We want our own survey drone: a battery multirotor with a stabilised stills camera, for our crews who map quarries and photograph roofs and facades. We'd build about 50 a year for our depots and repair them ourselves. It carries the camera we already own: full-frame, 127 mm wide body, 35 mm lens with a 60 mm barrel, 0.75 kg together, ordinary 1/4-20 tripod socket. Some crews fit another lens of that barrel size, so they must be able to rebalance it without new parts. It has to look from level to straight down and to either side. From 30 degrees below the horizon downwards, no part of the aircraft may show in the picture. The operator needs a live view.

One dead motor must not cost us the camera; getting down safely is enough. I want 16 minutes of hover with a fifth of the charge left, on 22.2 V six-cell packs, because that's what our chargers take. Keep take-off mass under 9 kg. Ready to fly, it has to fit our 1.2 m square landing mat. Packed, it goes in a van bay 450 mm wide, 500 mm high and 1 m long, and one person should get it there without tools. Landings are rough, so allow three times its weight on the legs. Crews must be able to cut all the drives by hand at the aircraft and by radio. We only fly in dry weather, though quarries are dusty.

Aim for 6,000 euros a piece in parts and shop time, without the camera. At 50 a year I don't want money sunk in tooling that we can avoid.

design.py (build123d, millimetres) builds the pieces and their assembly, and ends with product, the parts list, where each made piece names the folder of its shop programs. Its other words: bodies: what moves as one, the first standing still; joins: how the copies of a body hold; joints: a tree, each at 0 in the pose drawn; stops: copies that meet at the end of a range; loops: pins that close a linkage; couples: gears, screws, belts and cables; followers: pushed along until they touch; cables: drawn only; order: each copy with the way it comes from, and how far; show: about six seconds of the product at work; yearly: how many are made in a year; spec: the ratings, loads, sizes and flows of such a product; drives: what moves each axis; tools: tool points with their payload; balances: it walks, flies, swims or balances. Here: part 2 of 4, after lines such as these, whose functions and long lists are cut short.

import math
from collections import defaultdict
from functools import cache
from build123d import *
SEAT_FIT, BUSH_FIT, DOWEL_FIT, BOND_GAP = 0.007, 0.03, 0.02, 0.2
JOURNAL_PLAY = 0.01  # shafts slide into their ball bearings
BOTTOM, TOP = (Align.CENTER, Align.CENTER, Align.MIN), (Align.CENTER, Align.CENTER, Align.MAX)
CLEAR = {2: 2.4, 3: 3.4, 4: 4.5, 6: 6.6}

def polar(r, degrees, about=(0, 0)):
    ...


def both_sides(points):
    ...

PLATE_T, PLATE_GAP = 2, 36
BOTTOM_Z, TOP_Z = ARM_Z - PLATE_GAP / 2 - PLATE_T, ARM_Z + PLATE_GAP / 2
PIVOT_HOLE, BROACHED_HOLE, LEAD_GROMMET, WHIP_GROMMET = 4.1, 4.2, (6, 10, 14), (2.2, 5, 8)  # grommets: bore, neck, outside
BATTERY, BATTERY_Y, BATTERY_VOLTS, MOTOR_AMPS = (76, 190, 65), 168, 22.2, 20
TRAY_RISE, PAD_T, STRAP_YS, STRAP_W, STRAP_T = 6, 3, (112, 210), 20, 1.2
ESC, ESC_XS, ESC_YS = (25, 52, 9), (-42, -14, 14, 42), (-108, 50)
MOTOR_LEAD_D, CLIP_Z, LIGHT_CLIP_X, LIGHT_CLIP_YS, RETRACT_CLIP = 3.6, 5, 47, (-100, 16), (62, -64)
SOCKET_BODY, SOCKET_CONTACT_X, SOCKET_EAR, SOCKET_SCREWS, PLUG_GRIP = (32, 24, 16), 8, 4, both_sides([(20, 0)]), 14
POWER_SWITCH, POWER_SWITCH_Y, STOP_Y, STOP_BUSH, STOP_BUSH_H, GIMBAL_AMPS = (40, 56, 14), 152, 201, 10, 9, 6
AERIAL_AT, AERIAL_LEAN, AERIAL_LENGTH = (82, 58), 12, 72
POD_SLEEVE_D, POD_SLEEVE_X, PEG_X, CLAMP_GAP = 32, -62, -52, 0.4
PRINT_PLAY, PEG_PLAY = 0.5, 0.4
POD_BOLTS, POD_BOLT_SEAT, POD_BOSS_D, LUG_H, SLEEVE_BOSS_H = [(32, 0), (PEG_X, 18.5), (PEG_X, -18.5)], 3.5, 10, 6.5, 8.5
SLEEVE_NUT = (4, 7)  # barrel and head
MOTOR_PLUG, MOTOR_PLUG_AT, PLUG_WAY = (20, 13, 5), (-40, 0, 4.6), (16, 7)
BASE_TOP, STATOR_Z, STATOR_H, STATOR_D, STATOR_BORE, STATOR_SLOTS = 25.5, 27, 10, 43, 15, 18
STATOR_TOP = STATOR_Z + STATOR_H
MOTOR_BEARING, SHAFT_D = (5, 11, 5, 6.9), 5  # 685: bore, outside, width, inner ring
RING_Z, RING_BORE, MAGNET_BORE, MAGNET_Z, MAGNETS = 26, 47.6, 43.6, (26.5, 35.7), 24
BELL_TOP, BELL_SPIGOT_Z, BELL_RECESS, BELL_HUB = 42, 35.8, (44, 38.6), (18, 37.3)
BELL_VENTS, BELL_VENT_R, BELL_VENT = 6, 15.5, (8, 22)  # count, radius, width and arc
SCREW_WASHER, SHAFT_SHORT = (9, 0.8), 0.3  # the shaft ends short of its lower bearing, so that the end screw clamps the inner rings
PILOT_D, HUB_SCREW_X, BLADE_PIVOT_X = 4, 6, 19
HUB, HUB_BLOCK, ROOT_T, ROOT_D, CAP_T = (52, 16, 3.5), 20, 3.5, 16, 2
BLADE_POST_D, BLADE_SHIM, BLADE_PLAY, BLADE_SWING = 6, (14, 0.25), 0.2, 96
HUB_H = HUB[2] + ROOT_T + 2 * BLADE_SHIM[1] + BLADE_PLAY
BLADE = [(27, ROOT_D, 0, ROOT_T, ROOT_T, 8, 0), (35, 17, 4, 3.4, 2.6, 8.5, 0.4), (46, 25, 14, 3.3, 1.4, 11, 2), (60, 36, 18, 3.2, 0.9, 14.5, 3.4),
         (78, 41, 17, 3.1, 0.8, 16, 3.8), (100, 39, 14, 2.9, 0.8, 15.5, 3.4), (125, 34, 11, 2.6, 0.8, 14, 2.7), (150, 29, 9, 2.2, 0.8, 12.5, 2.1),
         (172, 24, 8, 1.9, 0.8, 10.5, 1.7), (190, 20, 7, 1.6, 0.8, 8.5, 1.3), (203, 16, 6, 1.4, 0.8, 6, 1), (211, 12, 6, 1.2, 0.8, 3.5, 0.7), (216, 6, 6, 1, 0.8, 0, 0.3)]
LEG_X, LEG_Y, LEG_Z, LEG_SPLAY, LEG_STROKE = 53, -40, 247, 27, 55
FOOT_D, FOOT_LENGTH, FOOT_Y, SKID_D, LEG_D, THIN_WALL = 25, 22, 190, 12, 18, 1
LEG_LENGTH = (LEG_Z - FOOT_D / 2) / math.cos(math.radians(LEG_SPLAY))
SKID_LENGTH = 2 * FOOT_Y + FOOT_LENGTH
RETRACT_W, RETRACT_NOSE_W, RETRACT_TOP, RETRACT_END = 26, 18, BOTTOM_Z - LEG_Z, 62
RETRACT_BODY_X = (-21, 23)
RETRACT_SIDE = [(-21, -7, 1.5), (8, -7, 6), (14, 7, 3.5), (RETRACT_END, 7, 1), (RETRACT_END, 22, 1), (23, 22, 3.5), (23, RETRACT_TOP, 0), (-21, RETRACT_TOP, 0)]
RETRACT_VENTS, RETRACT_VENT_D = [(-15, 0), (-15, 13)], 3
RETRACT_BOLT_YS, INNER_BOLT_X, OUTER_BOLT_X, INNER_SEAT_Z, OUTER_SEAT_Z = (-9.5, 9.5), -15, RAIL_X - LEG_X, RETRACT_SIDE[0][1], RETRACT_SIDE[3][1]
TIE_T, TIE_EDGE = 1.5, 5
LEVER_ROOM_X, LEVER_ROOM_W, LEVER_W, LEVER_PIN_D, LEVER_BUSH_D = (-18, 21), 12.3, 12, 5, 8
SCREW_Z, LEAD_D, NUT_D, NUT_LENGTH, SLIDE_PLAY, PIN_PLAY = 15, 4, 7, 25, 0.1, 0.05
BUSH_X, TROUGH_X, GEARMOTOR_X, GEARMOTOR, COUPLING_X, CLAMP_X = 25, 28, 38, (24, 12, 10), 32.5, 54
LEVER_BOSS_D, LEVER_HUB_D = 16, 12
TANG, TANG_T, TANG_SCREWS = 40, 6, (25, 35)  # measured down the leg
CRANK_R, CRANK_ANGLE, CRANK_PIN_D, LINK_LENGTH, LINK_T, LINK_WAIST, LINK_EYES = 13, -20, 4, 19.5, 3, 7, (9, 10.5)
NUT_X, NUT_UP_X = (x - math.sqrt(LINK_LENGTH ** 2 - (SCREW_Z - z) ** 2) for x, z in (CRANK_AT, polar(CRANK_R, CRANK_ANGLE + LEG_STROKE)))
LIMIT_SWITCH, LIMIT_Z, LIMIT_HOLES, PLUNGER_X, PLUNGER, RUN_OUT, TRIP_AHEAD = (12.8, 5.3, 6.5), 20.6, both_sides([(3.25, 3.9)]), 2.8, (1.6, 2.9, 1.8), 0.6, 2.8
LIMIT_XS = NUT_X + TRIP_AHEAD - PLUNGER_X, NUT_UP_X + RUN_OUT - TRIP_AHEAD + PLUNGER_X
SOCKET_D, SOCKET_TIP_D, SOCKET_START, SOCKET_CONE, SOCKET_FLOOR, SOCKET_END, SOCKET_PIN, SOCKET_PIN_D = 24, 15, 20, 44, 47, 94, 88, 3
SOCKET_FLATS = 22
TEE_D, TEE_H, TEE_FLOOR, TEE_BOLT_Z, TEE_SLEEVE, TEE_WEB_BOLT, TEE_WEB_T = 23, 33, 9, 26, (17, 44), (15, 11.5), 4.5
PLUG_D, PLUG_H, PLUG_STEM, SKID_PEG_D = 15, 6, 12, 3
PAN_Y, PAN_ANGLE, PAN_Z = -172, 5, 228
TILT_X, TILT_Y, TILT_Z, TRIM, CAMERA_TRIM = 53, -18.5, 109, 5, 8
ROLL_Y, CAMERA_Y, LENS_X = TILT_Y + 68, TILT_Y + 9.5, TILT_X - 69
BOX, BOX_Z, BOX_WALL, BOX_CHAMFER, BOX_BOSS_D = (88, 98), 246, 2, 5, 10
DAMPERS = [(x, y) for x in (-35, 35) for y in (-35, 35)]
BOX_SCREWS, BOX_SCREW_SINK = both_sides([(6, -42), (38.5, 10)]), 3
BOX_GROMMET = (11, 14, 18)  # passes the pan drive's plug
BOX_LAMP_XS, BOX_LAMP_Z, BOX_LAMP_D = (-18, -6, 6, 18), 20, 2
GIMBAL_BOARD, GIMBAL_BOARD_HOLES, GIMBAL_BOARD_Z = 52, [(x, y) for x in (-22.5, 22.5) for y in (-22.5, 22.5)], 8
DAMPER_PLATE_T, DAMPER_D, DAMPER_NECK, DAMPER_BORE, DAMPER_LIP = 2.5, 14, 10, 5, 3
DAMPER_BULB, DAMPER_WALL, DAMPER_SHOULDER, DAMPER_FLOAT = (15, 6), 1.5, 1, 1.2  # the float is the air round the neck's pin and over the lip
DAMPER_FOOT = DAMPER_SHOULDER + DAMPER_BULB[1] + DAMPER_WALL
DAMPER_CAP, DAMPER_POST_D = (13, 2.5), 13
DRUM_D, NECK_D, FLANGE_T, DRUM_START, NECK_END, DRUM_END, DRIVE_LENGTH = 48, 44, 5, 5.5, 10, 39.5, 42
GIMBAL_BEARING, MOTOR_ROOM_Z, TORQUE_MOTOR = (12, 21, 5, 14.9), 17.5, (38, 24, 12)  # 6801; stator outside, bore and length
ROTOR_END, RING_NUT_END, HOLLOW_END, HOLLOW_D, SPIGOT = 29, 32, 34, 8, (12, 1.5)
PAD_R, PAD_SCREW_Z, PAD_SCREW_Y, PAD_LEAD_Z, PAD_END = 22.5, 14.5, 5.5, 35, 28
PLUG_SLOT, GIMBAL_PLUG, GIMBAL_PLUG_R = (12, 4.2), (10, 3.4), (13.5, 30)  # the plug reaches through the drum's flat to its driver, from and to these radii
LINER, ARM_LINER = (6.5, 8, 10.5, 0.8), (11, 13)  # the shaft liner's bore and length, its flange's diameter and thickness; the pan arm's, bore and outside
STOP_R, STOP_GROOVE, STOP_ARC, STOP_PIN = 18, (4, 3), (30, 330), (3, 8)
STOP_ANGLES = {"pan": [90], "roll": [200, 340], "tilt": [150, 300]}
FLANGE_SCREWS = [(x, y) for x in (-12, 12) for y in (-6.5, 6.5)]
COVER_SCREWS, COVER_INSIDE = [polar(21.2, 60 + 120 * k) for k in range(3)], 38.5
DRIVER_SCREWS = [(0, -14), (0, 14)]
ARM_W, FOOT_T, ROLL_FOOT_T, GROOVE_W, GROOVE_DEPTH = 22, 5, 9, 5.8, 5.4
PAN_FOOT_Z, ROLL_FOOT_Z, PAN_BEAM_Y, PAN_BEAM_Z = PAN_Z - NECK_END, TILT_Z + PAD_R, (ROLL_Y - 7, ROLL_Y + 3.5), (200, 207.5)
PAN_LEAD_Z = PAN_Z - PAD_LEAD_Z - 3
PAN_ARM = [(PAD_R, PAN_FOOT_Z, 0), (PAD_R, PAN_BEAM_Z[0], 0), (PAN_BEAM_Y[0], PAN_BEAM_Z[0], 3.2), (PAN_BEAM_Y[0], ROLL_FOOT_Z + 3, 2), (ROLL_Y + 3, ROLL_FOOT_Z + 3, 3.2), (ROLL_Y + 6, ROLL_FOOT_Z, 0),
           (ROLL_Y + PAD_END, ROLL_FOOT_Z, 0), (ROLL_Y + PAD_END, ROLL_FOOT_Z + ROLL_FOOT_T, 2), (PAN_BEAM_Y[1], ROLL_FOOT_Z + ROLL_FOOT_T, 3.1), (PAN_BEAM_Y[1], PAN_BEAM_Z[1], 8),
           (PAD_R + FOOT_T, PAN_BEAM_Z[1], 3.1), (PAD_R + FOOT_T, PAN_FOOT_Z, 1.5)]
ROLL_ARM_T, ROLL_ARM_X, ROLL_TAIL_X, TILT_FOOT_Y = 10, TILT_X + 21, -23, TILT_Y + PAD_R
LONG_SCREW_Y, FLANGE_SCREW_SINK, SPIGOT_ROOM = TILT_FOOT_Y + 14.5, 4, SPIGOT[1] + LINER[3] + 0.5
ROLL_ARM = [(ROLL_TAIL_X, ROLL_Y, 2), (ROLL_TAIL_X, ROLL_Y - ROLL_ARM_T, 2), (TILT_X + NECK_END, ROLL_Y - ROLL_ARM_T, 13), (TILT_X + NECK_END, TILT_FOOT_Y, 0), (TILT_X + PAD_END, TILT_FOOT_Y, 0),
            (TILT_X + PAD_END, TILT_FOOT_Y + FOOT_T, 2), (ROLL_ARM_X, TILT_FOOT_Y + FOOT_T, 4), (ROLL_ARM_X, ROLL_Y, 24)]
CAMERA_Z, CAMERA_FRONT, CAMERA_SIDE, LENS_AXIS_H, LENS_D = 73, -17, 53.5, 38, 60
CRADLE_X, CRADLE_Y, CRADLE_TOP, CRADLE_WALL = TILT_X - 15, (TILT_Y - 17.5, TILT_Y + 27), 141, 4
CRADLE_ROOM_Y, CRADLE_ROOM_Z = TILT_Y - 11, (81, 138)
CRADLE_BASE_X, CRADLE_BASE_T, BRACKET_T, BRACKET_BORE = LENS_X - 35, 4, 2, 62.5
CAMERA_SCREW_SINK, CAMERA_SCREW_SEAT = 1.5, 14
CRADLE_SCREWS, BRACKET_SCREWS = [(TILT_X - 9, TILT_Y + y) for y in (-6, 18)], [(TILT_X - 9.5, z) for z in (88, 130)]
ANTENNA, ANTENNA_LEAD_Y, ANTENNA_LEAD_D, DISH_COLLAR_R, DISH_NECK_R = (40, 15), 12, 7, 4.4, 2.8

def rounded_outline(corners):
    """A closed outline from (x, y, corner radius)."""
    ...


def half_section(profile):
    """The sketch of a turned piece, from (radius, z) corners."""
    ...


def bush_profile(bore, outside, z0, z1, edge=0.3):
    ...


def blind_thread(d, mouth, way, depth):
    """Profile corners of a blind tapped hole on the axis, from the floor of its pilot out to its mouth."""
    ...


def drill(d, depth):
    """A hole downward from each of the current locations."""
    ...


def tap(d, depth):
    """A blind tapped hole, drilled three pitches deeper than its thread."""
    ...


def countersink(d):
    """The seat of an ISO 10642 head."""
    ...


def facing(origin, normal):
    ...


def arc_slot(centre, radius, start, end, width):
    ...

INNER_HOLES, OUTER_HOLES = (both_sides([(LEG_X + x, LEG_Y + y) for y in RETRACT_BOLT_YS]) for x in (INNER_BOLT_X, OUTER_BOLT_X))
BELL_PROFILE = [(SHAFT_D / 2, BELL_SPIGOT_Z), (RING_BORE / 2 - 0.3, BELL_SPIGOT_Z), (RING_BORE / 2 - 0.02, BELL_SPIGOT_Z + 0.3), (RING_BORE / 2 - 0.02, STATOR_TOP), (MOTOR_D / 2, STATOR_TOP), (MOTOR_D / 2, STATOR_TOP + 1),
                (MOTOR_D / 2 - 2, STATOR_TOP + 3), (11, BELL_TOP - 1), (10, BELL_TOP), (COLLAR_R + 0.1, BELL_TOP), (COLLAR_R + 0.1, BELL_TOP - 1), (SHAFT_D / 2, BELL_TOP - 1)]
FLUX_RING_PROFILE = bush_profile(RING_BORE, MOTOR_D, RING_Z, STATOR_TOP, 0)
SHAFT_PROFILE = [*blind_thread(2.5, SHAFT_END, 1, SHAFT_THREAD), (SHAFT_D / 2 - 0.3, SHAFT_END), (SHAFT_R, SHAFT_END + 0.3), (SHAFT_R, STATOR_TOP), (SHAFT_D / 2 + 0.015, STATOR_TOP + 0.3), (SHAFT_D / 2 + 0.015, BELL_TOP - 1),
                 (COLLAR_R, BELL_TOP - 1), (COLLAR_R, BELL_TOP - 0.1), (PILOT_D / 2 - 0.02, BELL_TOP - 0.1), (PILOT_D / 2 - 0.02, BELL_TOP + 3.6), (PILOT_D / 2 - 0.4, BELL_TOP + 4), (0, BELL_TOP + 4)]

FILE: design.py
def make_motor_bell():
    """Balanced with its ring and magnets, by putty in the recess."""
    vent = arc_slot((0, 0), BELL_VENT_R, 30 - BELL_VENT[1] / 2, 30 + BELL_VENT[1] / 2, BELL_VENT[0])
    with BuildPart() as bell:
        revolve(half_section(BELL_PROFILE), Axis.Z)
        with Locations((0, 0, BELL_RECESS[1])):
            drill(BELL_RECESS[0], 5)
            Cylinder(BELL_HUB[0] / 2, BELL_RECESS[1] - BELL_HUB[1], align=TOP)
            Cylinder(MOTOR_BEARING[3] / 2, BELL_RECESS[1] - STATOR_TOP, align=TOP)
            drill(SHAFT_D, 5)
        with BuildSketch():
            with PolarLocations(0, BELL_VENTS):
                add(vent)
        extrude(amount=BELL_TOP, mode=Mode.SUBTRACT)
        with Locations(*both_sides([(HUB_SCREW_X, 0)])):
            Hole(3 / 2)
    return bell.part


def make_flux_ring():
    with BuildPart() as ring:
        revolve(half_section(FLUX_RING_PROFILE), Axis.Z)
    return ring.part


def make_motor_shaft():
    with BuildPart() as shaft:
        revolve(half_section(SHAFT_PROFILE), Axis.Z)
    return shaft.part


def make_propeller_hub():
    """The posts take the blades' pull. The cap is screwed hard down on them and on the block, and leaves the roots free to swing."""
    with BuildPart() as hub:
        with BuildSketch():
            SlotOverall(*HUB[:2])
        extrude(amount=HUB[2])
        Box(HUB_BLOCK, HUB[1], HUB_H, align=BOTTOM)
        Hole(PILOT_D / 2)
        with Locations(*both_sides([(HUB_SCREW_X, 0)])):
            Hole(CLEAR[3] / 2)
        with Locations(*both_sides([(BLADE_PIVOT_X, 0)])):
            Cylinder(BLADE_POST_D / 2, HUB_H, align=BOTTOM)
            Hole(3 / 2)
    return hub.part


def make_propeller_cap():
    with BuildPart() as cap:
        with BuildSketch():
            SlotOverall(HUB[0], HUB[1] - 2)
            with Locations(*both_sides([(HUB_SCREW_X, 0), (BLADE_PIVOT_X, 0)])):
                Circle(CLEAR[3] / 2, mode=Mode.SUBTRACT)
        extrude(amount=CAP_T)
    return cap.part


def aerofoil(station, hand, face):
    """Points from the leading to the trailing edge, on the upper face (1), the mean line (0) or the lower face (-1)."""
    radius, chord, angle, thickness, land, ahead, up = station
    points = []
    for s in (0, 0.06, 0.18, 0.35, 0.55, 0.78, 1):
        mean = up - s * chord * math.tan(math.radians(angle)) + 0.14 * chord * s * (1 - s) * (1 - land / thickness)
        half = (land + (thickness - land) * math.sin(math.pi * s ** 0.6)) / 2
        points.append(Vector(radius - BLADE_PIVOT_X, hand * (ahead - s * chord), mean + face * half))
    return points


def blade(hand):
    """Blades are sorted into pairs within 0.02 g."""
    sections = []
    for station in BLADE:
        upper, lower = aerofoil(station, hand, 1), aerofoil(station, hand, -1)[::-1]
        sections.append(Face(Wire([Edge.make_spline(upper), Edge.make_line(upper[-1], lower[0]), Edge.make_spline(lower), Edge.make_line(lower[-1], upper[0])])))
    with BuildPart() as piece:
        loft(sections)
        with BuildSketch():
            Circle(ROOT_D / 2)
            Rectangle(BLADE[0][0] - BLADE_PIVOT_X, ROOT_D, align=(Align.MIN, Align.CENTER))
            Circle(BLADE_POST_D / 2 + 0.1, mode=Mode.SUBTRACT)
        extrude(amount=ROOT_T / 2, both=True)
    return piece.part


def make_blade_ccw():
    return blade(1)


def make_blade_cw():
    return blade(-1)


# ---------------------------------------------------------------- landing gear

LIMIT_SCREWS, LIMIT_ACCESS_D = [(centre + x, LIMIT_Z + z) for centre in LIMIT_XS for x, z in LIMIT_HOLES], 4.2


def make_retract_housing():
    """The limit switches' screws go in through one wall and hold in the other."""
    side = rounded_outline(RETRACT_SIDE)
    with BuildPart() as housing:
        extrude(Plane.XZ * side, RETRACT_W / 2, both=True)
        with Locations(*[(RETRACT_BODY_X[1] + 40, y * (RETRACT_NOSE_W / 2 + 5), 0) for y in (1, -1)]):
            Box(80, 10, 80, mode=Mode.SUBTRACT)
        with BuildSketch():
            with Locations((sum(LEVER_ROOM_X) / 2, 0)):
                RectangleRounded(LEVER_ROOM_X[1] - LEVER_ROOM_X[0], LEVER_ROOM_W, 4.2)
        extrude(amount=RETRACT_TOP, both=True, mode=Mode.SUBTRACT)
        with BuildSketch(Plane.XY.offset(SCREW_Z - GEARMOTOR[2] / 2)):
            with Locations((TROUGH_X + 25, 0)):
                RectangleRounded(50, GEARMOTOR[1] + 0.1, 4.2)
        extrude(amount=RETRACT_TOP, mode=Mode.SUBTRACT)
        with BuildSketch(Plane.XZ):
            Circle((LEVER_PIN_D - DOWEL_FIT) / 2)
            with Locations(*RETRACT_VENTS):
                Circle(RETRACT_VENT_D / 2)
            with Locations(((NUT_X + RUN_OUT + NUT_UP_X) / 2, SCREW_Z)):
                SlotCenterToCenter(NUT_X + RUN_OUT - NUT_UP_X - PIN_PLAY, NUT_D)
        extrude(amount=RETRACT_W, both=True, mode=Mode.SUBTRACT)
        with Locations(*[facing((x, -RETRACT_W / 2, z), (0, -1, 0)) for x, z in LIMIT_SCREWS]):
            drill(LIMIT_ACCESS_D, RETRACT_W / 2)
            drill(2, RETRACT_W)
        with Locations(facing((RETRACT_END, 0, SCREW_Z), (1, 0, 0))):
            drill(9.5, RETRACT_END - BUSH_X)
            drill(6, RETRACT_END)
        with Locations(facing((CLAMP_X, RETRACT_NOSE_W / 2, SCREW_Z), (0, 1, 0))):
            drill(3, 4)
        with Locations(*[(x, y) for x in (INNER_BOLT_X, OUTER_BOLT_X) for y in RETRACT_BOLT_YS]):
            Hole(CLEAR[3] / 2)
    return housing.part


def make_retract_tie():
    """Joins the two housings underneath, so that the splayed legs' moments cancel and don't bend the bottom plate."""
    with BuildPart() as tie:
        with BuildSketch():
            RectangleRounded(2 * (LEG_X + INNER_BOLT_X + TIE_EDGE), RETRACT_W, 2)
            with Locations(*[(x, y - LEG_Y) for x, y in INNER_HOLES]):
                Circle(CLEAR[3] / 2, mode=Mode.SUBTRACT)
        extrude(amount=TIE_T)
    return tie.part


def make_leg_lever():
    """The tang lies along x and carries the leg socket; the crank takes the links' pin."""
    crank = polar(CRANK_R, CRANK_ANGLE + 90 - LEG_SPLAY)
    with BuildPart() as lever:
        with BuildSketch() as side:
            Circle(LEVER_BOSS_D / 2)
            Rectangle(TANG, LEVER_W, align=(Align.MIN, Align.CENTER))
            SlotCenterPoint((crank[0] / 2, crank[1] / 2), crank, LINK_EYES[0])
            on_boss = [v for v in side.vertices() if abs(math.hypot(v.X, v.Y) - LEVER_BOSS_D / 2) < 0.01]
            fillet([*on_boss, side.vertices().sort_by_distance((CRANK_R, LEVER_W / 2, 0))[0]], 3.2)
            with Locations(crank):
                Circle(CRANK_PIN_D / 2 + 0.02, mode=Mode.SUBTRACT)
            with Locations(*[(s, 0) for s in TANG_SCREWS]):
                Circle(1.55, mode=Mode.SUBTRACT)
        extrude(amount=TANG_T / 2, both=True)
        Cylinder(LEVER_HUB_D / 2, LEVER_W)
        Hole(LEVER_BUSH_D / 2)
    return lever.part


def make_toggle_link():
    """Tight on the crank's pin and free on the barrel nut."""
    with BuildPart() as link:
        with BuildSketch() as side:
            Rectangle(LINK_LENGTH, LINK_WAIST, align=(Align.MIN, Align.CENTER))
            Circle(LINK_EYES[0] / 2)
            with Locations((LINK_LENGTH, 0)):
                Circle(LINK_EYES[1] / 2)
            fillet([v for v in side.vertices() if abs(abs(v.Y) - LINK_WAIST / 2) < 0.01], 3.2)
            Circle((CRANK_PIN_D - DOWEL_FIT) / 2, mode=Mode.SUBTRACT)
            with Locations((LINK_LENGTH, 0)):
                Circle(NUT_D / 2, mode=Mode.SUBTRACT)
        extrude(amount=LINK_T / 2, both=True)
    return link.part


CLIP_X, SCREW_TIP, THREAD_END, COUPLING_D, COUPLING_END = BUSH_X - 5.65, -13, 16.5, 8, GEARMOTOR_X - 1.5
JOURNAL, SHOULDER_X, COUPLING_BORE, COUPLING_FLOOR = 3.96, BUSH_X + 1.05, 3.05, GEARMOTOR_X - 10.2
LEAD_SCREW_PROFILE = [(0, SCREW_TIP), (1.5, SCREW_TIP), (LEAD_D / 2, SCREW_TIP + 0.5), (LEAD_D / 2, THREAD_END), (1.5, THREAD_END), (1.5, THREAD_END + 1.5), (JOURNAL / 2, THREAD_END + 1.5), (JOURNAL / 2, CLIP_X),
                      (1.6, CLIP_X), (1.6, CLIP_X + 0.65), (JOURNAL / 2, CLIP_X + 0.65), (JOURNAL / 2, SHOULDER_X), (COUPLING_D / 2, SHOULDER_X), (COUPLING_D / 2, COUPLING_END - 0.3), (COUPLING_D / 2 - 0.3, COUPLING_END),
                      (COUPLING_BORE / 2, COUPLING_END), (COUPLING_BORE / 2, COUPLING_FLOOR), (0, COUPLING_FLOOR)]
BARREL_NUT_PROFILE = bush_profile(0, NUT_D - PIN_PLAY, -NUT_LENGTH / 2, NUT_LENGTH / 2, 0.5)
SOCKET_PROFILE = [(0, SOCKET_START), (SOCKET_TIP_D / 2, SOCKET_START), (SOCKET_D / 2, SOCKET_CONE), (SOCKET_D / 2, SOCKET_END - 0.6), (SOCKET_D / 2 - 0.6, SOCKET_END),
                  (LEG_D / 2 + 0.5, SOCKET_END), ((LEG_D + BOND_GAP) / 2, SOCKET_END - 0.5), ((LEG_D + BOND_GAP) / 2, SOCKET_FLOOR), (0, SOCKET_FLOOR)]
PLUG_PROFILE = [(0, -PLUG_STEM), (4.5, -PLUG_STEM), ((SKID_D - BOND_GAP) / 2 - THIN_WALL, 1 - PLUG_STEM), ((SKID_D - BOND_GAP) / 2 - THIN_WALL, 0), (PLUG_D / 2, 0), (PLUG_D / 2, PLUG_H - 2), (PLUG_D / 2 - 2, PLUG_H), (0, PLUG_H)]
TANG_SEAT, FOOT_BORE = 6, SKID_D - 0.4


def make_lead_screw():
    with BuildPart() as screw:
        revolve(half_section(LEAD_SCREW_PROFILE), Axis.Z)
        with Locations(facing((COUPLING_D / 2, 0, COUPLING_X), (1, 0, 0))):
            drill(3, COUPLING_D)
    return screw.part


def make_barrel_nut():
    with BuildPart() as nut:
        revolve(half_section(BARREL_NUT_PROFILE), Axis.Z)
        with Locations(facing((0, 0, 0), (1, 0, 0))):
            Hole(LEAD_D / 2)
    return nut.part


def make_leg_socket():
    """From hexagon bar, with its corners turned off."""
    with BuildPart() as socket:
        revolve(half_section(SOCKET_PROFILE), Axis.Z)
        with BuildSketch():
            RegularPolygon(SOCKET_FLATS / 2, 6, major_radius=False)
        extrude(amount=SOCKET_END, mode=Mode.INTERSECT)
        Box(30, TANG_T + SLIDE_PLAY, TANG + 0.5, align=BOTTOM, mode=Mode.SUBTRACT)
        with Locations(*[facing((0, SOCKET_D / 2, s), (0, 1, 0)) for s in TANG_SCREWS]):
            drill(6, SOCKET_D / 2 - TANG_SEAT)
            drill(3.1, SOCKET_D / 2)
            drill(3, SOCKET_D)
        with Locations(facing((0, 0, SOCKET_PIN), (0, 1, 0))):
            Hole(SOCKET_PIN_D / 2)
    return socket.part


def make_leg_tube():
    """Carbon."""
    with BuildPart() as tube:
        with BuildSketch(Plane.XY.offset(SOCKET_FLOOR)):
            Circle(LEG_D / 2)
            Circle(LEG_D / 2 - THIN_WALL, mode=Mode.SUBTRACT)
        extrude(amount=LEG_LENGTH - TEE_FLOOR - SOCKET_FLOOR)
        with Locations(facing((0, 0, SOCKET_PIN), (0, 1, 0)), facing((0, 0, LEG_LENGTH - TEE_BOLT_Z), (1, 0, 0))):
            Hole(1.6)
    return tube.part


def make_skid_tube():
    """Carbon: standing, it sags 0.6, and the tee stays off the ground."""
    with BuildPart() as tube:
        Cylinder(SKID_D / 2, SKID_LENGTH)
        Hole(SKID_D / 2 - THIN_WALL)
        with Locations(facing((0, 0, 0), (1, 0, 0))):
            Hole((SKID_PEG_D + PEG_PLAY) / 2)
    return tube.part


def make_tee_half():
    """Lies on its split face: the skid runs along x, the leg along y."""
    web_bolts = both_sides([TEE_WEB_BOLT])
    with BuildPart() as tee:
        with BuildSketch(Plane.XZ):
            Circle(TEE_D / 2)
        extrude(amount=-TEE_H)
        fillet(tee.edges().group_by(Axis.Y)[0], 8)
        Cylinder(TEE_SLEEVE[0] / 2, TEE_SLEEVE[1], rotation=(0, 90, 0))
        with Locations(*both_sides([(TEE_SLEEVE[1] / 2 - 1.5, 0)])):
            Cylinder(TEE_SLEEVE[0] / 2 + 0.8, 3, rotation=(0, 90, 0))
        with BuildSketch():
            with Locations((0, TEE_WEB_BOLT[1] - 3)):
                RectangleRounded(2 * TEE_WEB_BOLT[0] + 9, 15, 4.5)
        extrude(amount=TEE_WEB_T)
        with Locations((0, TEE_BOLT_Z)):
            Cylinder(4, TEE_D / 2 + 0.5, align=BOTTOM)
        split(bisect_by=Plane.XY.offset(CLAMP_GAP))
        Cylinder(SKID_D / 2, 2 * TEE_SLEEVE[1], rotation=(0, 90, 0), mode=Mode.SUBTRACT)
        with Locations(facing((0, TEE_H, 0), (0, 1, 0))):
            drill(LEG_D, TEE_H - TEE_FLOOR)
        with Locations((0, 0, SKID_D / 2 - 1.5)):  # the peg that centres the skid
            Cylinder(SKID_PEG_D / 2, 2, align=BOTTOM)
        with Locations((0, TEE_BOLT_Z), *web_bolts):
            Hole(CLEAR[3] / 2)
    return tee.part


def make_skid_foot():
    with BuildPart() as foot:
        with BuildSketch(Plane.XZ):
            with BuildLine():
                Polyline((9, -FOOT_LENGTH / 2), (FOOT_BORE / 2, -FOOT_LENGTH / 2), (FOOT_BORE / 2, FOOT_LENGTH / 2), (9, FOOT_LENGTH / 2))
                ThreePointArc((9, FOOT_LENGTH / 2), (FOOT_D / 2, 0), (9, -FOOT_LENGTH / 2))
            make_face()
        revolve(axis=Axis.Z)
    return foot.part


def make_skid_plug():
    with BuildPart() as plug:
        revolve(half_section(PLUG_PROFILE), Axis.Z)
    return plug.part


# ---------------------------------------------------------------- gimbal

BOX_H = BOTTOM_Z - BOX_Z


def box_room(with_corners):
    """The inside of the box, less the bosses of its bolts and, low down, those of the damper posts."""
    (front_x, front_y), (side_x, side_y), (post_x, post_y) = BOX_SCREWS[0], BOX_SCREWS[2], DAMPERS[-1]
    with BuildSketch() as room:
        Rectangle(BOX[0] - 2 * BOX_WALL, BOX[1] - 2 * BOX_WALL)
        with Locations((0, -BOX[1] / 2)):
            RectangleRounded(2 * front_x + BOX_BOSS_D, BOX[1] + BOX_BOSS_D + 2 * front_y, 4.5, mode=Mode.SUBTRACT)
        with Locations(*both_sides([(BOX[0] / 2, side_y)])):
            RectangleRounded(BOX[0] + BOX_BOSS_D - 2 * side_x, BOX_BOSS_D, 4, mode=Mode.SUBTRACT)
        if with_corners:
            with GridLocations(*BOX, 2, 2):
                RectangleRounded(BOX[0] + BOX_BOSS_D - 2 * post_x, BOX[1] + BOX_BOSS_D - 2 * post_y, 4.5, mode=Mode.SUBTRACT)
        else:
            chamfer([v for v in room.vertices() if abs(v.X) > post_x and abs(v.Y) > post_y], 2 * BOX_CHAMFER)
        fillet([v for v in room.vertices() if abs(v.X) > BOX[0] / 2 - BOX_WALL - 0.01 or abs(v.Y) > BOX[1] / 2 - BOX_WALL - 0.01], 4.2)
    return room.sketch


def make_gimbal_box():
    """Its bolts go in from below, so that the gimbal comes off a closed frame."""
    lower, upper = box_room(True), box_room(False)
    with BuildPart() as box:
        with BuildSketch() as outside:
            Rectangle(*BOX)
            chamfer(outside.vertices(), BOX_CHAMFER)
        extrude(amount=BOX_H)
        extrude(Plane.XY.offset(BOX_WALL) * lower, BOX_H, dir=(0, 0, 1), mode=Mode.SUBTRACT)
        extrude(Plane.XY.offset(GIMBAL_BOARD_Z) * upper, BOX_H, dir=(0, 0, 1), mode=Mode.SUBTRACT)
        with Locations(*GIMBAL_BOARD_HOLES):
            Cylinder(3.5, GIMBAL_BOARD_Z, align=BOTTOM)
            Hole(3 / 2)
        Hole(BOX_GROMMET[1] / 2)
        with Locations(*[facing((x, -BOX[1] / 2, BOX_LAMP_Z), (0, -1, 0)) for x in BOX_LAMP_XS]):
            drill(BOX_LAMP_D, BOX_WALL)
        with Locations(*[facing((x, y, 0), (0, 0, -1)) for x, y in BOX_SCREWS]):
            drill(CLEAR[3], BOX_H)
            drill(6, BOX_SCREW_SINK)
        with Locations(*DAMPERS):
            Hole(4 / 2)
    return box.part


DAMPER_TOP, DAMPER_BOTTOM = PAN_Z + DAMPER_PLATE_T + DAMPER_LIP + DAMPER_FLOAT - BOX_Z, PAN_Z - DAMPER_FOOT - BOX_Z
DAMPER_STUD, DAMPER_RELIEF, DAMPER_THREAD = 7.5, 1.5, 6.5
DAMPER_POST_PROFILE = [*blind_thread(3, DAMPER_BOTTOM, 1, DAMPER_THREAD), (DAMPER_BORE / 2 - 0.3, DAMPER_BOTTOM), (DAMPER_BORE / 2, DAMPER_BOTTOM + 0.3), (DAMPER_BORE / 2, DAMPER_TOP), (DAMPER_POST_D / 2 - 0.3, DAMPER_TOP),
                       (DAMPER_POST_D / 2, DAMPER_TOP + 0.3), (DAMPER_POST_D / 2, -0.3), (DAMPER_POST_D / 2 - 0.3, 0), (1.5, 0), (1.5, DAMPER_RELIEF), (2, DAMPER_RELIEF), (2, DAMPER_STUD - 0.5), (1.5, DAMPER_STUD), (0, DAMPER_STUD)]
DAMPER_CAP_PROFILE = [(1.7, 0), (DAMPER_CAP[0] / 2, 0), (DAMPER_CAP[0] / 2, DAMPER_CAP[1] - 0.8), (DAMPER_CAP[0] / 2 - 0.8, DAMPER_CAP[1]), (3.36, DAMPER_CAP[1]), (1.7, DAMPER_CAP[1] - 1.66)]


def make_damper_post():
    with BuildPart() as post:
        revolve(half_section(DAMPER_POST_PROFILE), Axis.Z)
    return post.part


def make_damper_cap():
    with BuildPart() as cap:
        revolve(half_section(DAMPER_CAP_PROFILE), Axis.Z)
    return cap.part


def make_damper_plate():
    with BuildPart() as plate:
        with BuildSketch() as outline:
            RectangleRounded(62, 62, 4)
            for angle in (45, 135):
                SlotCenterToCenter(2 * math.hypot(*DAMPERS[0]), DAMPER_D + 4, rotation=angle)
            fillet([v for v in outline.vertices() if math.hypot(v.X, v.Y) < 40], 8)
            with Locations(*DAMPERS):
                Circle(DAMPER_NECK / 2, mode=Mode.SUBTRACT)
            Circle(SPIGOT[0] / 2, mode=Mode.SUBTRACT)
            with Locations(*FLANGE_SCREWS):
                Circle(CLEAR[3] / 2, mode=Mode.SUBTRACT)
        extrude(amount=DAMPER_PLATE_T)
    return plate.part


RACE_R, JOURNAL_R, RACE_W = (GIMBAL_BEARING[1] - SEAT_FIT) / 2, GIMBAL_BEARING[0] / 2, GIMBAL_BEARING[2]
DRUM_PROFILE = [(RACE_R + 0.3, DRUM_START), (NECK_D / 2 - 0.4, DRUM_START), (NECK_D / 2, DRUM_START + 0.4), (NECK_D / 2, NECK_END), (DRUM_D / 2 - 0.5, NECK_END), (DRUM_D / 2, NECK_END + 0.5), (DRUM_D / 2, DRUM_END),
                (TORQUE_MOTOR[0] / 2 + 0.3, DRUM_END), (TORQUE_MOTOR[0] / 2 + 0.02, DRUM_END - 0.3), (TORQUE_MOTOR[0] / 2 + 0.02, MOTOR_ROOM_Z), (RACE_R + 0.3, MOTOR_ROOM_Z), (RACE_R, MOTOR_ROOM_Z - 0.3),
                (RACE_R, MOTOR_ROOM_Z - RACE_W), (9.5, MOTOR_ROOM_Z - RACE_W), (9.5, DRUM_START + RACE_W), (RACE_R, DRUM_START + RACE_W), (RACE_R, DRUM_START + 0.3)]
DRUM_POCKETS, DRUM_POCKET = [polar(15.2, a) for a in (70, 114, 158, 202, 246, 290)], (7, 10)
RELIEF_Z = ROTOR_END - 1.5
STOP_HOLES = [polar(STOP_R, a) for a in sorted({a for angles in STOP_ANGLES.values() for a in angles})]
HOLLOW_SHAFT_PROFILE = [(HOLLOW_D / 2, -SPIGOT[1]), (SPIGOT[0] / 2 - 0.35, -SPIGOT[1]), (SPIGOT[0] / 2 - 0.03, 0.3 - SPIGOT[1]), (SPIGOT[0] / 2 - 0.03, 0), (NECK_D / 2 - 0.4, 0), (NECK_D / 2, 0.4), (NECK_D / 2, FLANGE_T - 0.4),
                        (NECK_D / 2 - 0.4, FLANGE_T), (7.3, FLANGE_T), (7.3, DRUM_START), (JOURNAL_R - JOURNAL_PLAY / 2, DRUM_START), (JOURNAL_R - JOURNAL_PLAY / 2, RELIEF_Z), (5.4, RELIEF_Z), (5.4, ROTOR_END), (JOURNAL_R - JOURNAL_PLAY / 2, ROTOR_END),
                        (JOURNAL_R - JOURNAL_PLAY / 2, RING_NUT_END - 0.5), (5.5, RING_NUT_END), (4.97, RING_NUT_END), (4.97, HOLLOW_END), (HOLLOW_D / 2, HOLLOW_END)]
GIMBAL_SPACER_PROFILE = bush_profile(GIMBAL_BEARING[0] + 0.1, 14.6, DRUM_START + RACE_W, MOTOR_ROOM_Z - RACE_W, 0)
COVER_PROFILE = [(0, COVER_INSIDE), (TORQUE_MOTOR[0] / 2 - 0.35, COVER_INSIDE), (TORQUE_MOTOR[0] / 2 - 0.03, COVER_INSIDE + 0.3), (TORQUE_MOTOR[0] / 2 - 0.03, DRUM_END), (DRUM_D / 2, DRUM_END),
                 (DRUM_D / 2, DRIVE_LENGTH), (0, DRIVE_LENGTH)]


def make_gimbal_drum():
    """The flat on +x seats the arm; beside the arm, a slot lets a plug into the closed drive."""
    groove = arc_slot((0, 0), STOP_R, *STOP_ARC, STOP_GROOVE[0])
    with BuildPart() as drum:
        revolve(half_section(DRUM_PROFILE), Axis.Z)
        with Locations((PAD_R + 5, 0, 0)):
            Box(10, DRUM_D, 2 * DRIVE_LENGTH, mode=Mode.SUBTRACT)
        with Locations(*[facing((PAD_R, y, PAD_SCREW_Z), (1, 0, 0)) for y in (-PAD_SCREW_Y, PAD_SCREW_Y)]):
            tap(3, 7)
        with BuildSketch(Plane.YZ.offset(PAD_R)):
            with Locations((0, PAD_LEAD_Z)):
                SlotOverall(*PLUG_SLOT)
        extrude(amount=-6, mode=Mode.SUBTRACT)
        with Locations(*[(x, y, DRUM_END) for x, y in COVER_SCREWS]):
            tap(2, 4.5)
        with Locations(*[facing((x, y, DRUM_START), (0, 0, -1)) for x, y in DRUM_POCKETS]):
            drill(*DRUM_POCKET)
        extrude(Plane.XY.offset(DRUM_START) * groove, STOP_GROOVE[1], dir=(0, 0, 1), mode=Mode.SUBTRACT)
    return drum.part


def make_gimbal_shaft():
    with BuildPart() as shaft:
        revolve(half_section(HOLLOW_SHAFT_PROFILE), Axis.Z)
        with Locations(*FLANGE_SCREWS):
            Hole(3 / 2)
        with Locations(*STOP_HOLES):
            Hole(STOP_PIN[0] / 2)
    return shaft.part


def make_gimbal_spacer():
    """As long as the drum's land, so that the ring nut clamps the inner rings and no ball."""
    with BuildPart() as spacer:
        revolve(half_section(GIMBAL_SPACER_PROFILE), Axis.Z)
    return spacer.part


def make_gimbal_cover():
    with BuildPart() as cover:
        revolve(half_section(COVER_PROFILE), Axis.Z)
        with Locations((PAD_R + 5, 0, 0)):
            Box(10, DRUM_D, 3 * DRIVE_LENGTH, mode=Mode.SUBTRACT)
        with Locations(*[(x, y, DRIVE_LENGTH) for x, y in COVER_SCREWS]):
            drill(2.2, 5)
            countersink(2)
        with Locations(*DRIVER_SCREWS):
            Hole(2 / 2)
    return cover.part


def trim_slots(centres, width, trim=TRIM):
    """The sketch of slots along x, in which a screw or spigot slides so far either way."""
    with BuildSketch() as slots:
        with Locations(*centres):
            SlotCenterToCenter(2 * trim, width)
    return slots.sketch


def make_pan_arm():
    """The roll drive slides fore and aft under its foot, which balances the pan axis."""
    side, slots = rounded_outline(PAN_ARM), trim_slots([(0, -PAD_SCREW_Y), (0, PAD_SCREW_Y)], CLEAR[3])
    with BuildPart() as arm:
        extrude(Plane.YZ * side, ARM_W / 2, both=True)
        with Locations(*[facing((x, PAD_R + FOOT_T, PAN_Z - PAD_SCREW_Z), (0, 1, 0)) for x in (-PAD_SCREW_Y, PAD_SCREW_Y)]):
            drill(CLEAR[3], FOOT_T)
        with Locations(facing((0, PAN_BEAM_Y[1], PAN_LEAD_Z), (0, 1, 0))):
            drill(ARM_LINER[1] + 0.1, PAN_BEAM_Y[1] - PAN_BEAM_Y[0])
        extrude(Plane((0, ROLL_Y + PAD_SCREW_Z, ROLL_FOOT_Z), x_dir=(0, 1, 0), z_dir=(0, 0, 1)) * slots, ROLL_FOOT_T, dir=(0, 0, 1), mode=Mode.SUBTRACT)
    return arm.part


def make_roll_arm():  # behind the camera
    """It slides sideways on its drive's spigot, which balances the roll axis."""
    plan, back, front = rounded_outline(ROLL_ARM), Plane.XZ.offset(-ROLL_Y), Plane.XZ.offset(ROLL_ARM_T - ROLL_Y)
    spigot, shanks, heads = trim_slots([(0, 0)], SPIGOT[0]), trim_slots(FLANGE_SCREWS, CLEAR[3]), trim_slots(FLANGE_SCREWS, 6)
    with BuildPart() as arm:
        extrude(plan, ARM_W / 2, both=True)
        with BuildSketch(back):  # the leads' groove
            with Locations((50 - TRIM, 0)):
                SlotCenterToCenter(100, GROOVE_W)
        extrude(amount=GROOVE_DEPTH, mode=Mode.SUBTRACT)
        extrude(back * spigot, SPIGOT_ROOM, dir=(0, -1, 0), mode=Mode.SUBTRACT)
        extrude(back * shanks, ROLL_ARM_T, dir=(0, -1, 0), mode=Mode.SUBTRACT)
        extrude(front * heads, FLANGE_SCREW_SINK, dir=(0, 1, 0), mode=Mode.SUBTRACT)
        with Locations(*[facing((TILT_X + PAD_SCREW_Z, ROLL_Y, z), (0, 1, 0)) for z in (-PAD_SCREW_Y, PAD_SCREW_Y)]):
            drill(6, ROLL_Y - LONG_SCREW_Y)
            drill(CLEAR[3], ROLL_Y - TILT_FOOT_Y)
    return arm.part


def make_cradle_side():
    """It slides up and down on the tilt flange. Its room is open toward the camera and to the back, for the inertial sensor and the camera's plugs."""
    flange, slots = Plane((TILT_X, TILT_Y, TILT_Z), x_dir=(0, 0, -1), z_dir=(1, 0, 0)), [trim_slots([(0, 0)], SPIGOT[0]), trim_slots(FLANGE_SCREWS, CLEAR[3])]
    with BuildPart() as side:
        with BuildSketch(Plane.YZ.offset(CRADLE_X)):
            with Locations((sum(CRADLE_Y) / 2, (CAMERA_Z + CRADLE_TOP) / 2)):
                RectangleRounded(CRADLE_Y[1] - CRADLE_Y[0], CRADLE_TOP - CAMERA_Z, 2)
        extrude(amount=TILT_X - CRADLE_X)
        with BuildSketch(Plane.YZ.offset(CRADLE_X)):
            with Locations((CRADLE_ROOM_Y, sum(CRADLE_ROOM_Z) / 2)):
                RectangleRounded(50, CRADLE_ROOM_Z[1] - CRADLE_ROOM_Z[0], 4.5, align=(Align.MIN, Align.CENTER))
        extrude(amount=TILT_X - CRADLE_X - CRADLE_WALL, mode=Mode.SUBTRACT)
        for sketch in slots:
            extrude(flange * sketch, CRADLE_WALL, dir=(-1, 0, 0), mode=Mode.SUBTRACT)
        with Locations(*[facing((x, y, CAMERA_Z), (0, 0, -1)) for x, y in CRADLE_SCREWS]):
            drill(3, CRADLE_ROOM_Z[0] - CAMERA_Z + 3)
        with Locations(*[facing((x, CRADLE_Y[0], z), (0, -1, 0)) for x, z in BRACKET_SCREWS]):
            drill(3, CRADLE_ROOM_Y - CRADLE_Y[0] + 0.5)
    return side.part


def make_cradle_base():
    """The camera's 1/4-20 UNC screw slides fore and aft, which balances the tilt axis."""
    under = Plane((LENS_X, CAMERA_Y, 0), x_dir=(0, 1, 0), z_dir=(0, 0, 1))
    shank, head = (trim_slots([(0, 0)], width, CAMERA_TRIM) for width in (CLEAR[6], CAMERA_SCREW_SEAT))
    with BuildPart() as base:
        with BuildSketch():
            with Locations(((CRADLE_BASE_X + TILT_X) / 2, sum(CRADLE_Y) / 2)):
                RectangleRounded(TILT_X - CRADLE_BASE_X, CRADLE_Y[1] - CRADLE_Y[0], 3)
            with Locations((LENS_X + 32, sum(CRADLE_Y) / 2)):
                RectangleRounded(32, 28, 5, mode=Mode.SUBTRACT)
        extrude(amount=CRADLE_BASE_T)
        extrude(under * shank, CRADLE_BASE_T, dir=(0, 0, 1), mode=Mode.SUBTRACT)
        extrude(under * head, CAMERA_SCREW_SINK, dir=(0, 0, 1), mode=Mode.SUBTRACT)
        with Locations(*[facing((x, y, 0), (0, 0, -1)) for x, y in CRADLE_SCREWS]):
            drill(CLEAR[3], CRADLE_BASE_T)
            countersink(3)
    return base.part

def make_lens_bracket():
    """Rings the lens with a little room, and keeps the camera aboard if its screw works loose."""
    centre = (LENS_X, CAMERA_Z + LENS_AXIS_H)
    web = rounded_outline([(CRADLE_BASE_X, CAMERA_Z - CRADLE_BASE_T, 2), (TILT_X - 5, CAMERA_Z - CRADLE_BASE_T, 2), (TILT_X - 5, CRADLE_TOP, 2), (LENS_X, CRADLE_TOP, 0), (CRADLE_BASE_X, 100, 0)])
    with BuildPart() as bracket:
        with BuildSketch():
            add(web)
            with Locations(centre):
                Circle(BRACKET_BORE / 2 + 5)
                Circle(BRACKET_BORE / 2, mode=Mode.SUBTRACT)
            with Locations((LENS_X + 45, centre[1] + 12), (LENS_X + 45, centre[1] - 20)):
                RectangleRounded(17, 27, 3, mode=Mode.SUBTRACT)
            with Locations(*BRACKET_SCREWS):
                Circle(CLEAR[3] / 2, mode=Mode.SUBTRACT)
        extrude(amount=BRACKET_T)
    return bracket.part


# ---------------------------------------------------------------- bought parts

HEADS = {"ISO4762": {2: (3.8, 2), 3: (5.5, 3)}, "ISO7380": {2.5: (4.7, 1.4), 3: (5.7, 1.65), 4: (7.6, 2.2)}, "ISO7380-2": {3: (6.9, 1.65)}}
KEY = {2: 1.5, 2.5: 1.5, 3: 2, 4: 2.5}


def make_screw(standard, d, length):
    shank = [(d / 2, -length + 0.12 * d), (0.38 * d, -length), (0, -length)]
    across, high = HEADS.get(standard, {}).get(d, (d, 0))
    head = {"ISO4762": [(across / 2 - 0.25, high), (across / 2, high - 0.3), (across / 2, 0), (d / 2, 0)],
            "ISO7380": [(0.2 * across + 0.2, high), (0.45 * across, 0.42 * high), (across / 2, 0.15 * high), (across / 2, 0), (d / 2, 0)],
            "ISO7380-2": [(1.4, high), (2.6, 0.7), (across / 2, 0.6), (across / 2, 0), (d / 2, 0)],
            "ISO10642": [(1.12 * d, 0), (d / 2, -0.62 * d)], "ISO4026": [(d / 2, 0)]}[standard]
    with BuildPart() as screw:
        revolve(half_section([(0, high), *head, *shank]), Axis.Z)
        with BuildSketch(Plane.XY.offset(high)):
            RegularPolygon(KEY[d] / (2.6 if standard == "ISO4026" else 2), 6, major_radius=False)
        extrude(amount=-0.4 * d, mode=Mode.SUBTRACT)
    return screw.part


def make_washer_screw():
    """A button screw with a captive washer; the origin is on the washer's face."""
    screw = make_screw("ISO7380", 3, 6)
    with BuildPart() as unit:
        Cylinder(SCREW_WASHER[0] / 2, SCREW_WASHER[1], align=BOTTOM)
        with Locations((0, 0, SCREW_WASHER[1])):
            add(screw)
    return unit.part


def make_sleeve_nut():
    """Its barrel dowels the pod's halves together and takes the screw's force off the nylon."""
    r, head, length = SLEEVE_NUT[0] / 2, SLEEVE_NUT[1] / 2, 2 * POD_BOLT_SEAT
    with BuildPart() as nut:
        revolve(half_section([(0, 1.8), (head - 0.5, 1.8), (head, 1.3), (head, 0), (r, 0), (r, 0.2 - length), (r - 0.2, -length), (1.5, -length), (1.5, -0.2), (0, -0.2)]), Axis.Z)
        with BuildSketch(Plane.XY.offset(1.8)):
            RegularPolygon(KEY[3] / 2, 6, major_radius=False)
        extrude(amount=-1.3, mode=Mode.SUBTRACT)
    return nut.part


def make_nut(d, flats, high, collar=0):
    with BuildPart() as nut:
        with BuildSketch():
            RegularPolygon(flats / 2, 6, major_radius=False)
        extrude(amount=high)
        if collar:
            Cylinder(flats / 2 - 0.15, high + collar, align=BOTTOM)
        Hole(d / 2)
    return nut.part


def make_ring(bore, outside, high, z=0):
    with BuildPart() as ring:
        revolve(half_section(bush_profile(bore, outside, z, z + high, 0)), Axis.Z)
    return ring.part


def make_inner_ring(bearing):
    return make_ring(bearing[0], bearing[3], bearing[2])


def make_outer_ring(bearing):
    return make_ring(bearing[3] + 0.4, bearing[1], bearing[2])


def make_grommet(bore, neck, outside, grip, lip):
    with BuildPart() as grommet:
        revolve(half_section(bush_profile(bore, outside, -lip, grip + lip, 0)), Axis.Z)
        fillet(grommet.edges().filter_by(GeomType.CIRCLE).group_by(SortBy.RADIUS)[-1], lip / 2)
        with BuildSketch():
            Circle(outside)
            Circle(neck / 2, mode=Mode.SUBTRACT)
        extrude(amount=grip, mode=Mode.SUBTRACT)
    return grommet.part


def make_damper():
    """Its neck snaps into the plate, whose underside is z = 0; its foot is tight on the post and stands on the cap."""
    neck, outside, top = DAMPER_BORE / 2 + DAMPER_FLOAT, DAMPER_D / 2, DAMPER_PLATE_T + DAMPER_LIP
    belly, waist, upper, lower = DAMPER_BULB[0] / 2, DAMPER_BULB[0] / 2 - 2, -DAMPER_SHOULDER, -DAMPER_SHOULDER - DAMPER_BULB[1]
    with BuildPart() as damper:
        with BuildSketch(Plane.XZ):
            with BuildLine():
                Polyline((waist - DAMPER_WALL, upper), (neck, upper), (neck, top), (outside - 1.5, top), (outside, top - 1.5), (outside, DAMPER_PLATE_T), (DAMPER_NECK / 2, DAMPER_PLATE_T),
                         (DAMPER_NECK / 2, 0), (outside, 0), (outside, upper), (waist, upper))
                Polyline((waist, lower), (DAMPER_CAP[0] / 2, lower), (DAMPER_CAP[0] / 2, -DAMPER_FOOT), (DAMPER_BORE / 2, -DAMPER_FOOT), (DAMPER_BORE / 2, lower), (waist - DAMPER_WALL, lower))
                for inward in (0, DAMPER_WALL):
                    ThreePointArc((waist - inward, upper), (belly - inward, (upper + lower) / 2), (waist - inward, lower))
            make_face()
        revolve(axis=Axis.Z)
    return damper.part


def make_flanged_bush():
    with BuildPart() as bush:
        revolve(half_section([(2, -5), (3 + BUSH_FIT / 2, -5), (3 + BUSH_FIT / 2, 0), (4.5, 0), (4.5, 1), (2, 1)]), Axis.Z)
    return bush.part


def make_e_clip():
    with BuildPart() as clip:
        with BuildSketch():
            Circle(3.5)
            Circle(1.6, mode=Mode.SUBTRACT)
            Rectangle(5, 2.7, align=(Align.MIN, Align.CENTER), mode=Mode.SUBTRACT)
        extrude(amount=0.6)
    return clip.part


def make_dowel(d, length):
    with BuildPart() as dowel:
        revolve(half_section(bush_profile(0, d, 0, length, 0.5)), Axis.Z)
    return dowel.part


def make_spring_pin(d, length):
    with BuildPart() as pin:
        Cylinder(d / 2 + 0.02, length)
        Hole(d / 2 - 0.6)
        Box(d, 0.4, length, align=(Align.MIN, Align.CENTER, Align.CENTER), mode=Mode.SUBTRACT)
    return pin.part


def make_broaching_nut():
    """Its knurled shank cuts its own splines in the laminate."""
    with BuildPart() as nut:
        revolve(half_section([(1.5, -1.5), (BROACHED_HOLE / 2 + 0.04, -1.5), (BROACHED_HOLE / 2 + 0.04, 0), (2.78, 0), (2.78, 1.5), (1.5, 1.5)]), Axis.Z)
    return nut.part


def make_shaft_liner():
    bore, length, flange, thick = LINER
    with BuildPart() as liner:
        revolve(half_section([(bore / 2, -thick), (flange / 2, -thick), (flange / 2, 0), (HOLLOW_D / 2 - 0.05, 0), (HOLLOW_D / 2 - 0.05, length), (bore / 2, length)]), Axis.Z)
    return liner.part


def make_cable_clip():
    with BuildPart() as clip:
        Box(7, 4, 8.5, align=BOTTOM)
        fillet(clip.edges().filter_by(Axis.Y).group_by(Axis.Z)[-1], 3)
        with Locations(facing((0, 0, CLIP_Z), (0, 1, 0))):
            Hole(MOTOR_LEAD_D / 2)
    return clip.part


def make_stator():
    with BuildPart() as stator:
        with BuildSketch(Plane.XY.offset(STATOR_Z)):
            Circle(STATOR_D / 2)
            Circle(STATOR_D / 2 - 1.2, mode=Mode.SUBTRACT)
            with PolarLocations(STATOR_D / 2, STATOR_SLOTS, start_angle=180 / STATOR_SLOTS):
                Rectangle(4, 1.6, mode=Mode.SUBTRACT)
            with PolarLocations(15.5, STATOR_SLOTS):
                Rectangle(11, 2)
            Circle(11)
            Circle(STATOR_BORE / 2, mode=Mode.SUBTRACT)
        extrude(amount=STATOR_H)
        with Locations((0, 0, STATOR_Z + STATOR_H / 2)):
            with PolarLocations(15.8, STATOR_SLOTS):
                Box(8, 3.8, STATOR_H + 2.2)
    return stator.part


def make_magnet_ring():
    with BuildPart() as ring:
        with BuildSketch(Plane.XY.offset(MAGNET_Z[0])):
            Circle(RING_BORE / 2 - 0.02)
            Circle(MAGNET_BORE / 2, mode=Mode.SUBTRACT)
            with PolarLocations(MAGNET_BORE / 2, MAGNETS):
                Rectangle(2.6, 1, mode=Mode.SUBTRACT)
        extrude(amount=MAGNET_Z[1] - MAGNET_Z[0])
    return ring.part


def make_gearmotor():
    """N20: the gearbox's face is at z = 0."""
    with BuildPart() as motor:
        Box(GEARMOTOR[2], GEARMOTOR[1], 9, align=TOP)
        with BuildSketch():
            Circle(GEARMOTOR[1] / 2)
            Rectangle(GEARMOTOR[2], GEARMOTOR[1] + 1, mode=Mode.INTERSECT)
        extrude(amount=-GEARMOTOR[0])
        Cylinder(2, 0.7, align=BOTTOM)
        with Locations((0, 0, 0.7)):
            drill(3.06, 4.7)
    return motor.part


def make_gearmotor_shaft():
    with BuildPart() as shaft:
        with Locations((0, 0, -4)):
            Cylinder(1.5, 14, align=BOTTOM)
        with Locations((2, 0, 2)):
            Box(2, 4, 10, align=BOTTOM, mode=Mode.SUBTRACT)
    return shaft.part


def make_limit_switch():
    """Its plunger stands out of the face z = 0."""
    with BuildPart() as switch:
        Box(*LIMIT_SWITCH, align=BOTTOM)
        with Locations((PLUNGER_X, 0, 0)):
            Box(PLUNGER[0] + 0.1, PLUNGER[1] + 0.1, 2.5, align=BOTTOM, mode=Mode.SUBTRACT)
        with Locations(*[facing((x, 0, z), (0, 1, 0)) for x, z in LIMIT_HOLES]):
            Hole(CLEAR[2] / 2)
    return switch.part


def make_limit_plunger():
    with BuildPart() as plunger:
        with BuildSketch(Plane.XZ):
            with Locations((PLUNGER_X, (1 - PLUNGER[2]) / 2)):
                SlotOverall(PLUNGER[2] + 1, PLUNGER[0], rotation=90)
        extrude(amount=PLUNGER[1] / 2, both=True)
    return plunger.part


def make_torque_stator():
    with BuildPart() as stator:
        revolve(half_section([(TORQUE_MOTOR[1] / 2, MOTOR_ROOM_Z + 1.5), (14, MOTOR_ROOM_Z + 1.5), (14, MOTOR_ROOM_Z), (TORQUE_MOTOR[0] / 2, MOTOR_ROOM_Z),
                              (TORQUE_MOTOR[0] / 2, MOTOR_ROOM_Z + TORQUE_MOTOR[2]), (TORQUE_MOTOR[1] / 2, MOTOR_ROOM_Z + TORQUE_MOTOR[2])]), Axis.Z)
        with Locations((0, 0, MOTOR_ROOM_Z + TORQUE_MOTOR[2])):
            with PolarLocations(15.3, 12):
                Box(5, 5.5, 2, align=BOTTOM)
    return stator.part


def make_torque_rotor():
    bore, r = JOURNAL_R + 0.025, TORQUE_MOTOR[1] / 2 - 0.3
    with BuildPart() as rotor:
        revolve(half_section([(bore, MOTOR_ROOM_Z), (7.3, MOTOR_ROOM_Z), (7.3, MOTOR_ROOM_Z + 1), (r, MOTOR_ROOM_Z + 1), (r, ROTOR_END), (bore, ROTOR_END)]), Axis.Z)
    return rotor.part


def make_ring_nut():
    with BuildPart() as nut:
        with BuildSketch(Plane.XY.offset(ROTOR_END)):
            Circle(9)
            Circle(JOURNAL_R, mode=Mode.SUBTRACT)
            with PolarLocations(9, 4):
                Rectangle(2.4, 3, mode=Mode.SUBTRACT)
        extrude(amount=RING_NUT_END - ROTOR_END)
    return nut.part


def make_axis_driver():
    """Parts face down, toward the shaft's ring magnet, and the socket faces the slot in the drum."""
    with BuildPart() as board:
        Cylinder(18, 1.2, align=TOP)
        with Locations((-7, 0, 0)):
            Box(4, 4, 3.7, align=TOP)
        with Locations((-13, 0, 0)):
            Box(5, 12, 3.2, align=TOP)
        with Locations((GIMBAL_PLUG_R[0] + 1.25, 0, 0)):
            Box(5.5, PLUG_SLOT[0], 5.8, align=TOP)
        with Locations((GIMBAL_PLUG_R[0] + 2.5, 0, PAD_LEAD_Z - COVER_INSIDE)):
            Box(5, GIMBAL_PLUG[0] - 0.04, GIMBAL_PLUG[1] - 0.04, mode=Mode.SUBTRACT)
        with Locations(*DRIVER_SCREWS):
            Hole(1.1)
    return board.part


def make_gimbal_plug():
    with BuildPart() as plug:
        with Locations((sum(GIMBAL_PLUG_R) / 2, 0, PAD_LEAD_Z)):
            Box(GIMBAL_PLUG_R[1] - GIMBAL_PLUG_R[0], *GIMBAL_PLUG)
        with Locations((GIMBAL_PLUG_R[1] - 2, 0, PAD_LEAD_Z)):  # grip
            with GridLocations(2, GIMBAL_PLUG[0], 2, 2):
                Box(0.8, 0.8, GIMBAL_PLUG[1], mode=Mode.SUBTRACT)
    return plug.part


def make_motor_plug():
    """Plug and socket, mated."""
    with BuildPart() as plug:
        with BuildSketch(Plane.YZ):
            SlotOverall(*MOTOR_PLUG[1:])
        extrude(amount=MOTOR_PLUG[0] / 2, both=True)
    return plug.part


def make_gimbal_controller():
    with BuildPart() as board:
        with BuildSketch():
            RectangleRounded(GIMBAL_BOARD, GIMBAL_BOARD, 3)
            with Locations(*GIMBAL_BOARD_HOLES):
                Circle(1.6, mode=Mode.SUBTRACT)
            Circle(3, mode=Mode.SUBTRACT)
        extrude(amount=1.6)
        with Locations((-12, 0, 0), (12, 0, 0)):
            Box(10, 10, 3, align=BOTTOM)
        with Locations((0, -21, 0), (0, 21, 0)):
            Box(26, 5, 7, align=BOTTOM)
    return board.part


def make_case(size):
    """A cased electronic unit, with a row of sockets at each end."""
    with BuildPart() as case:
        with BuildSketch():
            RectangleRounded(*size[:2], 2.5)
        extrude(amount=size[2])
        chamfer(case.edges().group_by(Axis.Z)[-1], 0.8)
        with Locations(*[(0, y * size[1] / 2, size[2] / 2) for y in (1, -1)]):
            Box(size[0] - 8, 2, size[2] / 2, mode=Mode.SUBTRACT)
    return case.part


def make_speed_controller():
    with BuildPart() as esc:
        Box(*ESC, align=BOTTOM)
        with Locations((0, 0, ESC[2])):
            with GridLocations(4, 1, 5, 1):
                Box(2, ESC[1] - 14, 3, align=TOP, mode=Mode.SUBTRACT)
    return esc.part


def make_battery():
    with BuildPart() as pack:
        Box(*BATTERY, align=BOTTOM)
        fillet(pack.edges(), 4)
    return pack.part


def make_strap():
    high = BATTERY[2] + PAD_T + PLATE_T
    with BuildPart() as strap:
        with BuildSketch(Plane.XZ):
            with Locations((0, high / 2)):
                RectangleRounded(BATTERY[0] + 2 * STRAP_T, high + 2 * STRAP_T, STRAP_T)
                Rectangle(BATTERY[0], high, mode=Mode.SUBTRACT)
        extrude(amount=STRAP_W / 2, both=True)
    return strap.part


def make_battery_socket():
    """It stands on the bottom plate by two ears, and opens toward +y."""
    with BuildPart() as socket:
        Box(*SOCKET_BODY, align=BOTTOM)
        with BuildSketch():
            SlotCenterToCenter(2 * SOCKET_SCREWS[0][0], 8)
        extrude(amount=SOCKET_EAR)
        with Locations((0, SOCKET_BODY[1] / 2, SOCKET_BODY[2] / 2)):
            Box(SOCKET_BODY[0] - 3, 24, SOCKET_BODY[2] - 3, mode=Mode.SUBTRACT)
        with Locations(*SOCKET_SCREWS):
            Hole(3 / 2)
    return socket.part


def make_battery_plug():
    with BuildPart() as plug:
        Box(SOCKET_BODY[0], PLUG_GRIP, SOCKET_BODY[2], align=(Align.CENTER, Align.MIN, Align.CENTER))
        fillet(plug.edges().filter_by(Axis.Y), 2.2)
        Box(SOCKET_BODY[0] - 2.96, 11.5, SOCKET_BODY[2] - 2.96, align=(Align.CENTER, Align.MAX, Align.CENTER))
    return plug.part


def make_stop_switch():
    """Its bush points along +z into the boom, and its red button the other way."""
    with BuildPart() as switch:
        revolve(half_section([(0, -11), (6, -11), (8, -9), (8, -6), (4, -6), (4, -3), (7, -3), (7, 0), (STOP_BUSH / 2, 0), (STOP_BUSH / 2, STOP_BUSH_H), (4.4, STOP_BUSH_H), (4.4, 18), (0, 18)]), Axis.Z)
        Box(6, 0.6, 22, align=BOTTOM)
    return switch.part


def make_switch():
    with BuildPart() as switch:
        revolve(half_section([(0, -10), (4.75, -10), (4.75, 0), (3.5, 0), (3.5, 7), (2, 7), (2, 12), (0, 12)]), Axis.Z)
        Box(6, 0.6, 15, align=TOP)
    return switch.part


def make_aerial():
    with BuildPart() as aerial:
        Cylinder(3, 7, align=BOTTOM)
        Cylinder(4.5, 14, align=TOP)
        with Locations(Location((0, 0, -12), (0, -AERIAL_LEAN, 0))):
            Cone(2.6, 3.2, AERIAL_LENGTH, align=TOP)
        fillet(aerial.edges().filter_by(GeomType.CIRCLE).sort_by(Axis.Z)[0], 2)
    return aerial.part


def make_antenna():
    with BuildPart() as puck:
        with BuildSketch(Plane.XZ):
            with BuildLine():
                Polyline((0, ANTENNA[1]), (0, 0), (ANTENNA[0] / 2, 0), (ANTENNA[0] / 2, 6))
                EllipticalCenterArc((0, 6), ANTENNA[0] / 2, ANTENNA[1] - 6, start_angle=0, arc_size=90)
            make_face()
        revolve(axis=Axis.Z)
    return puck.part
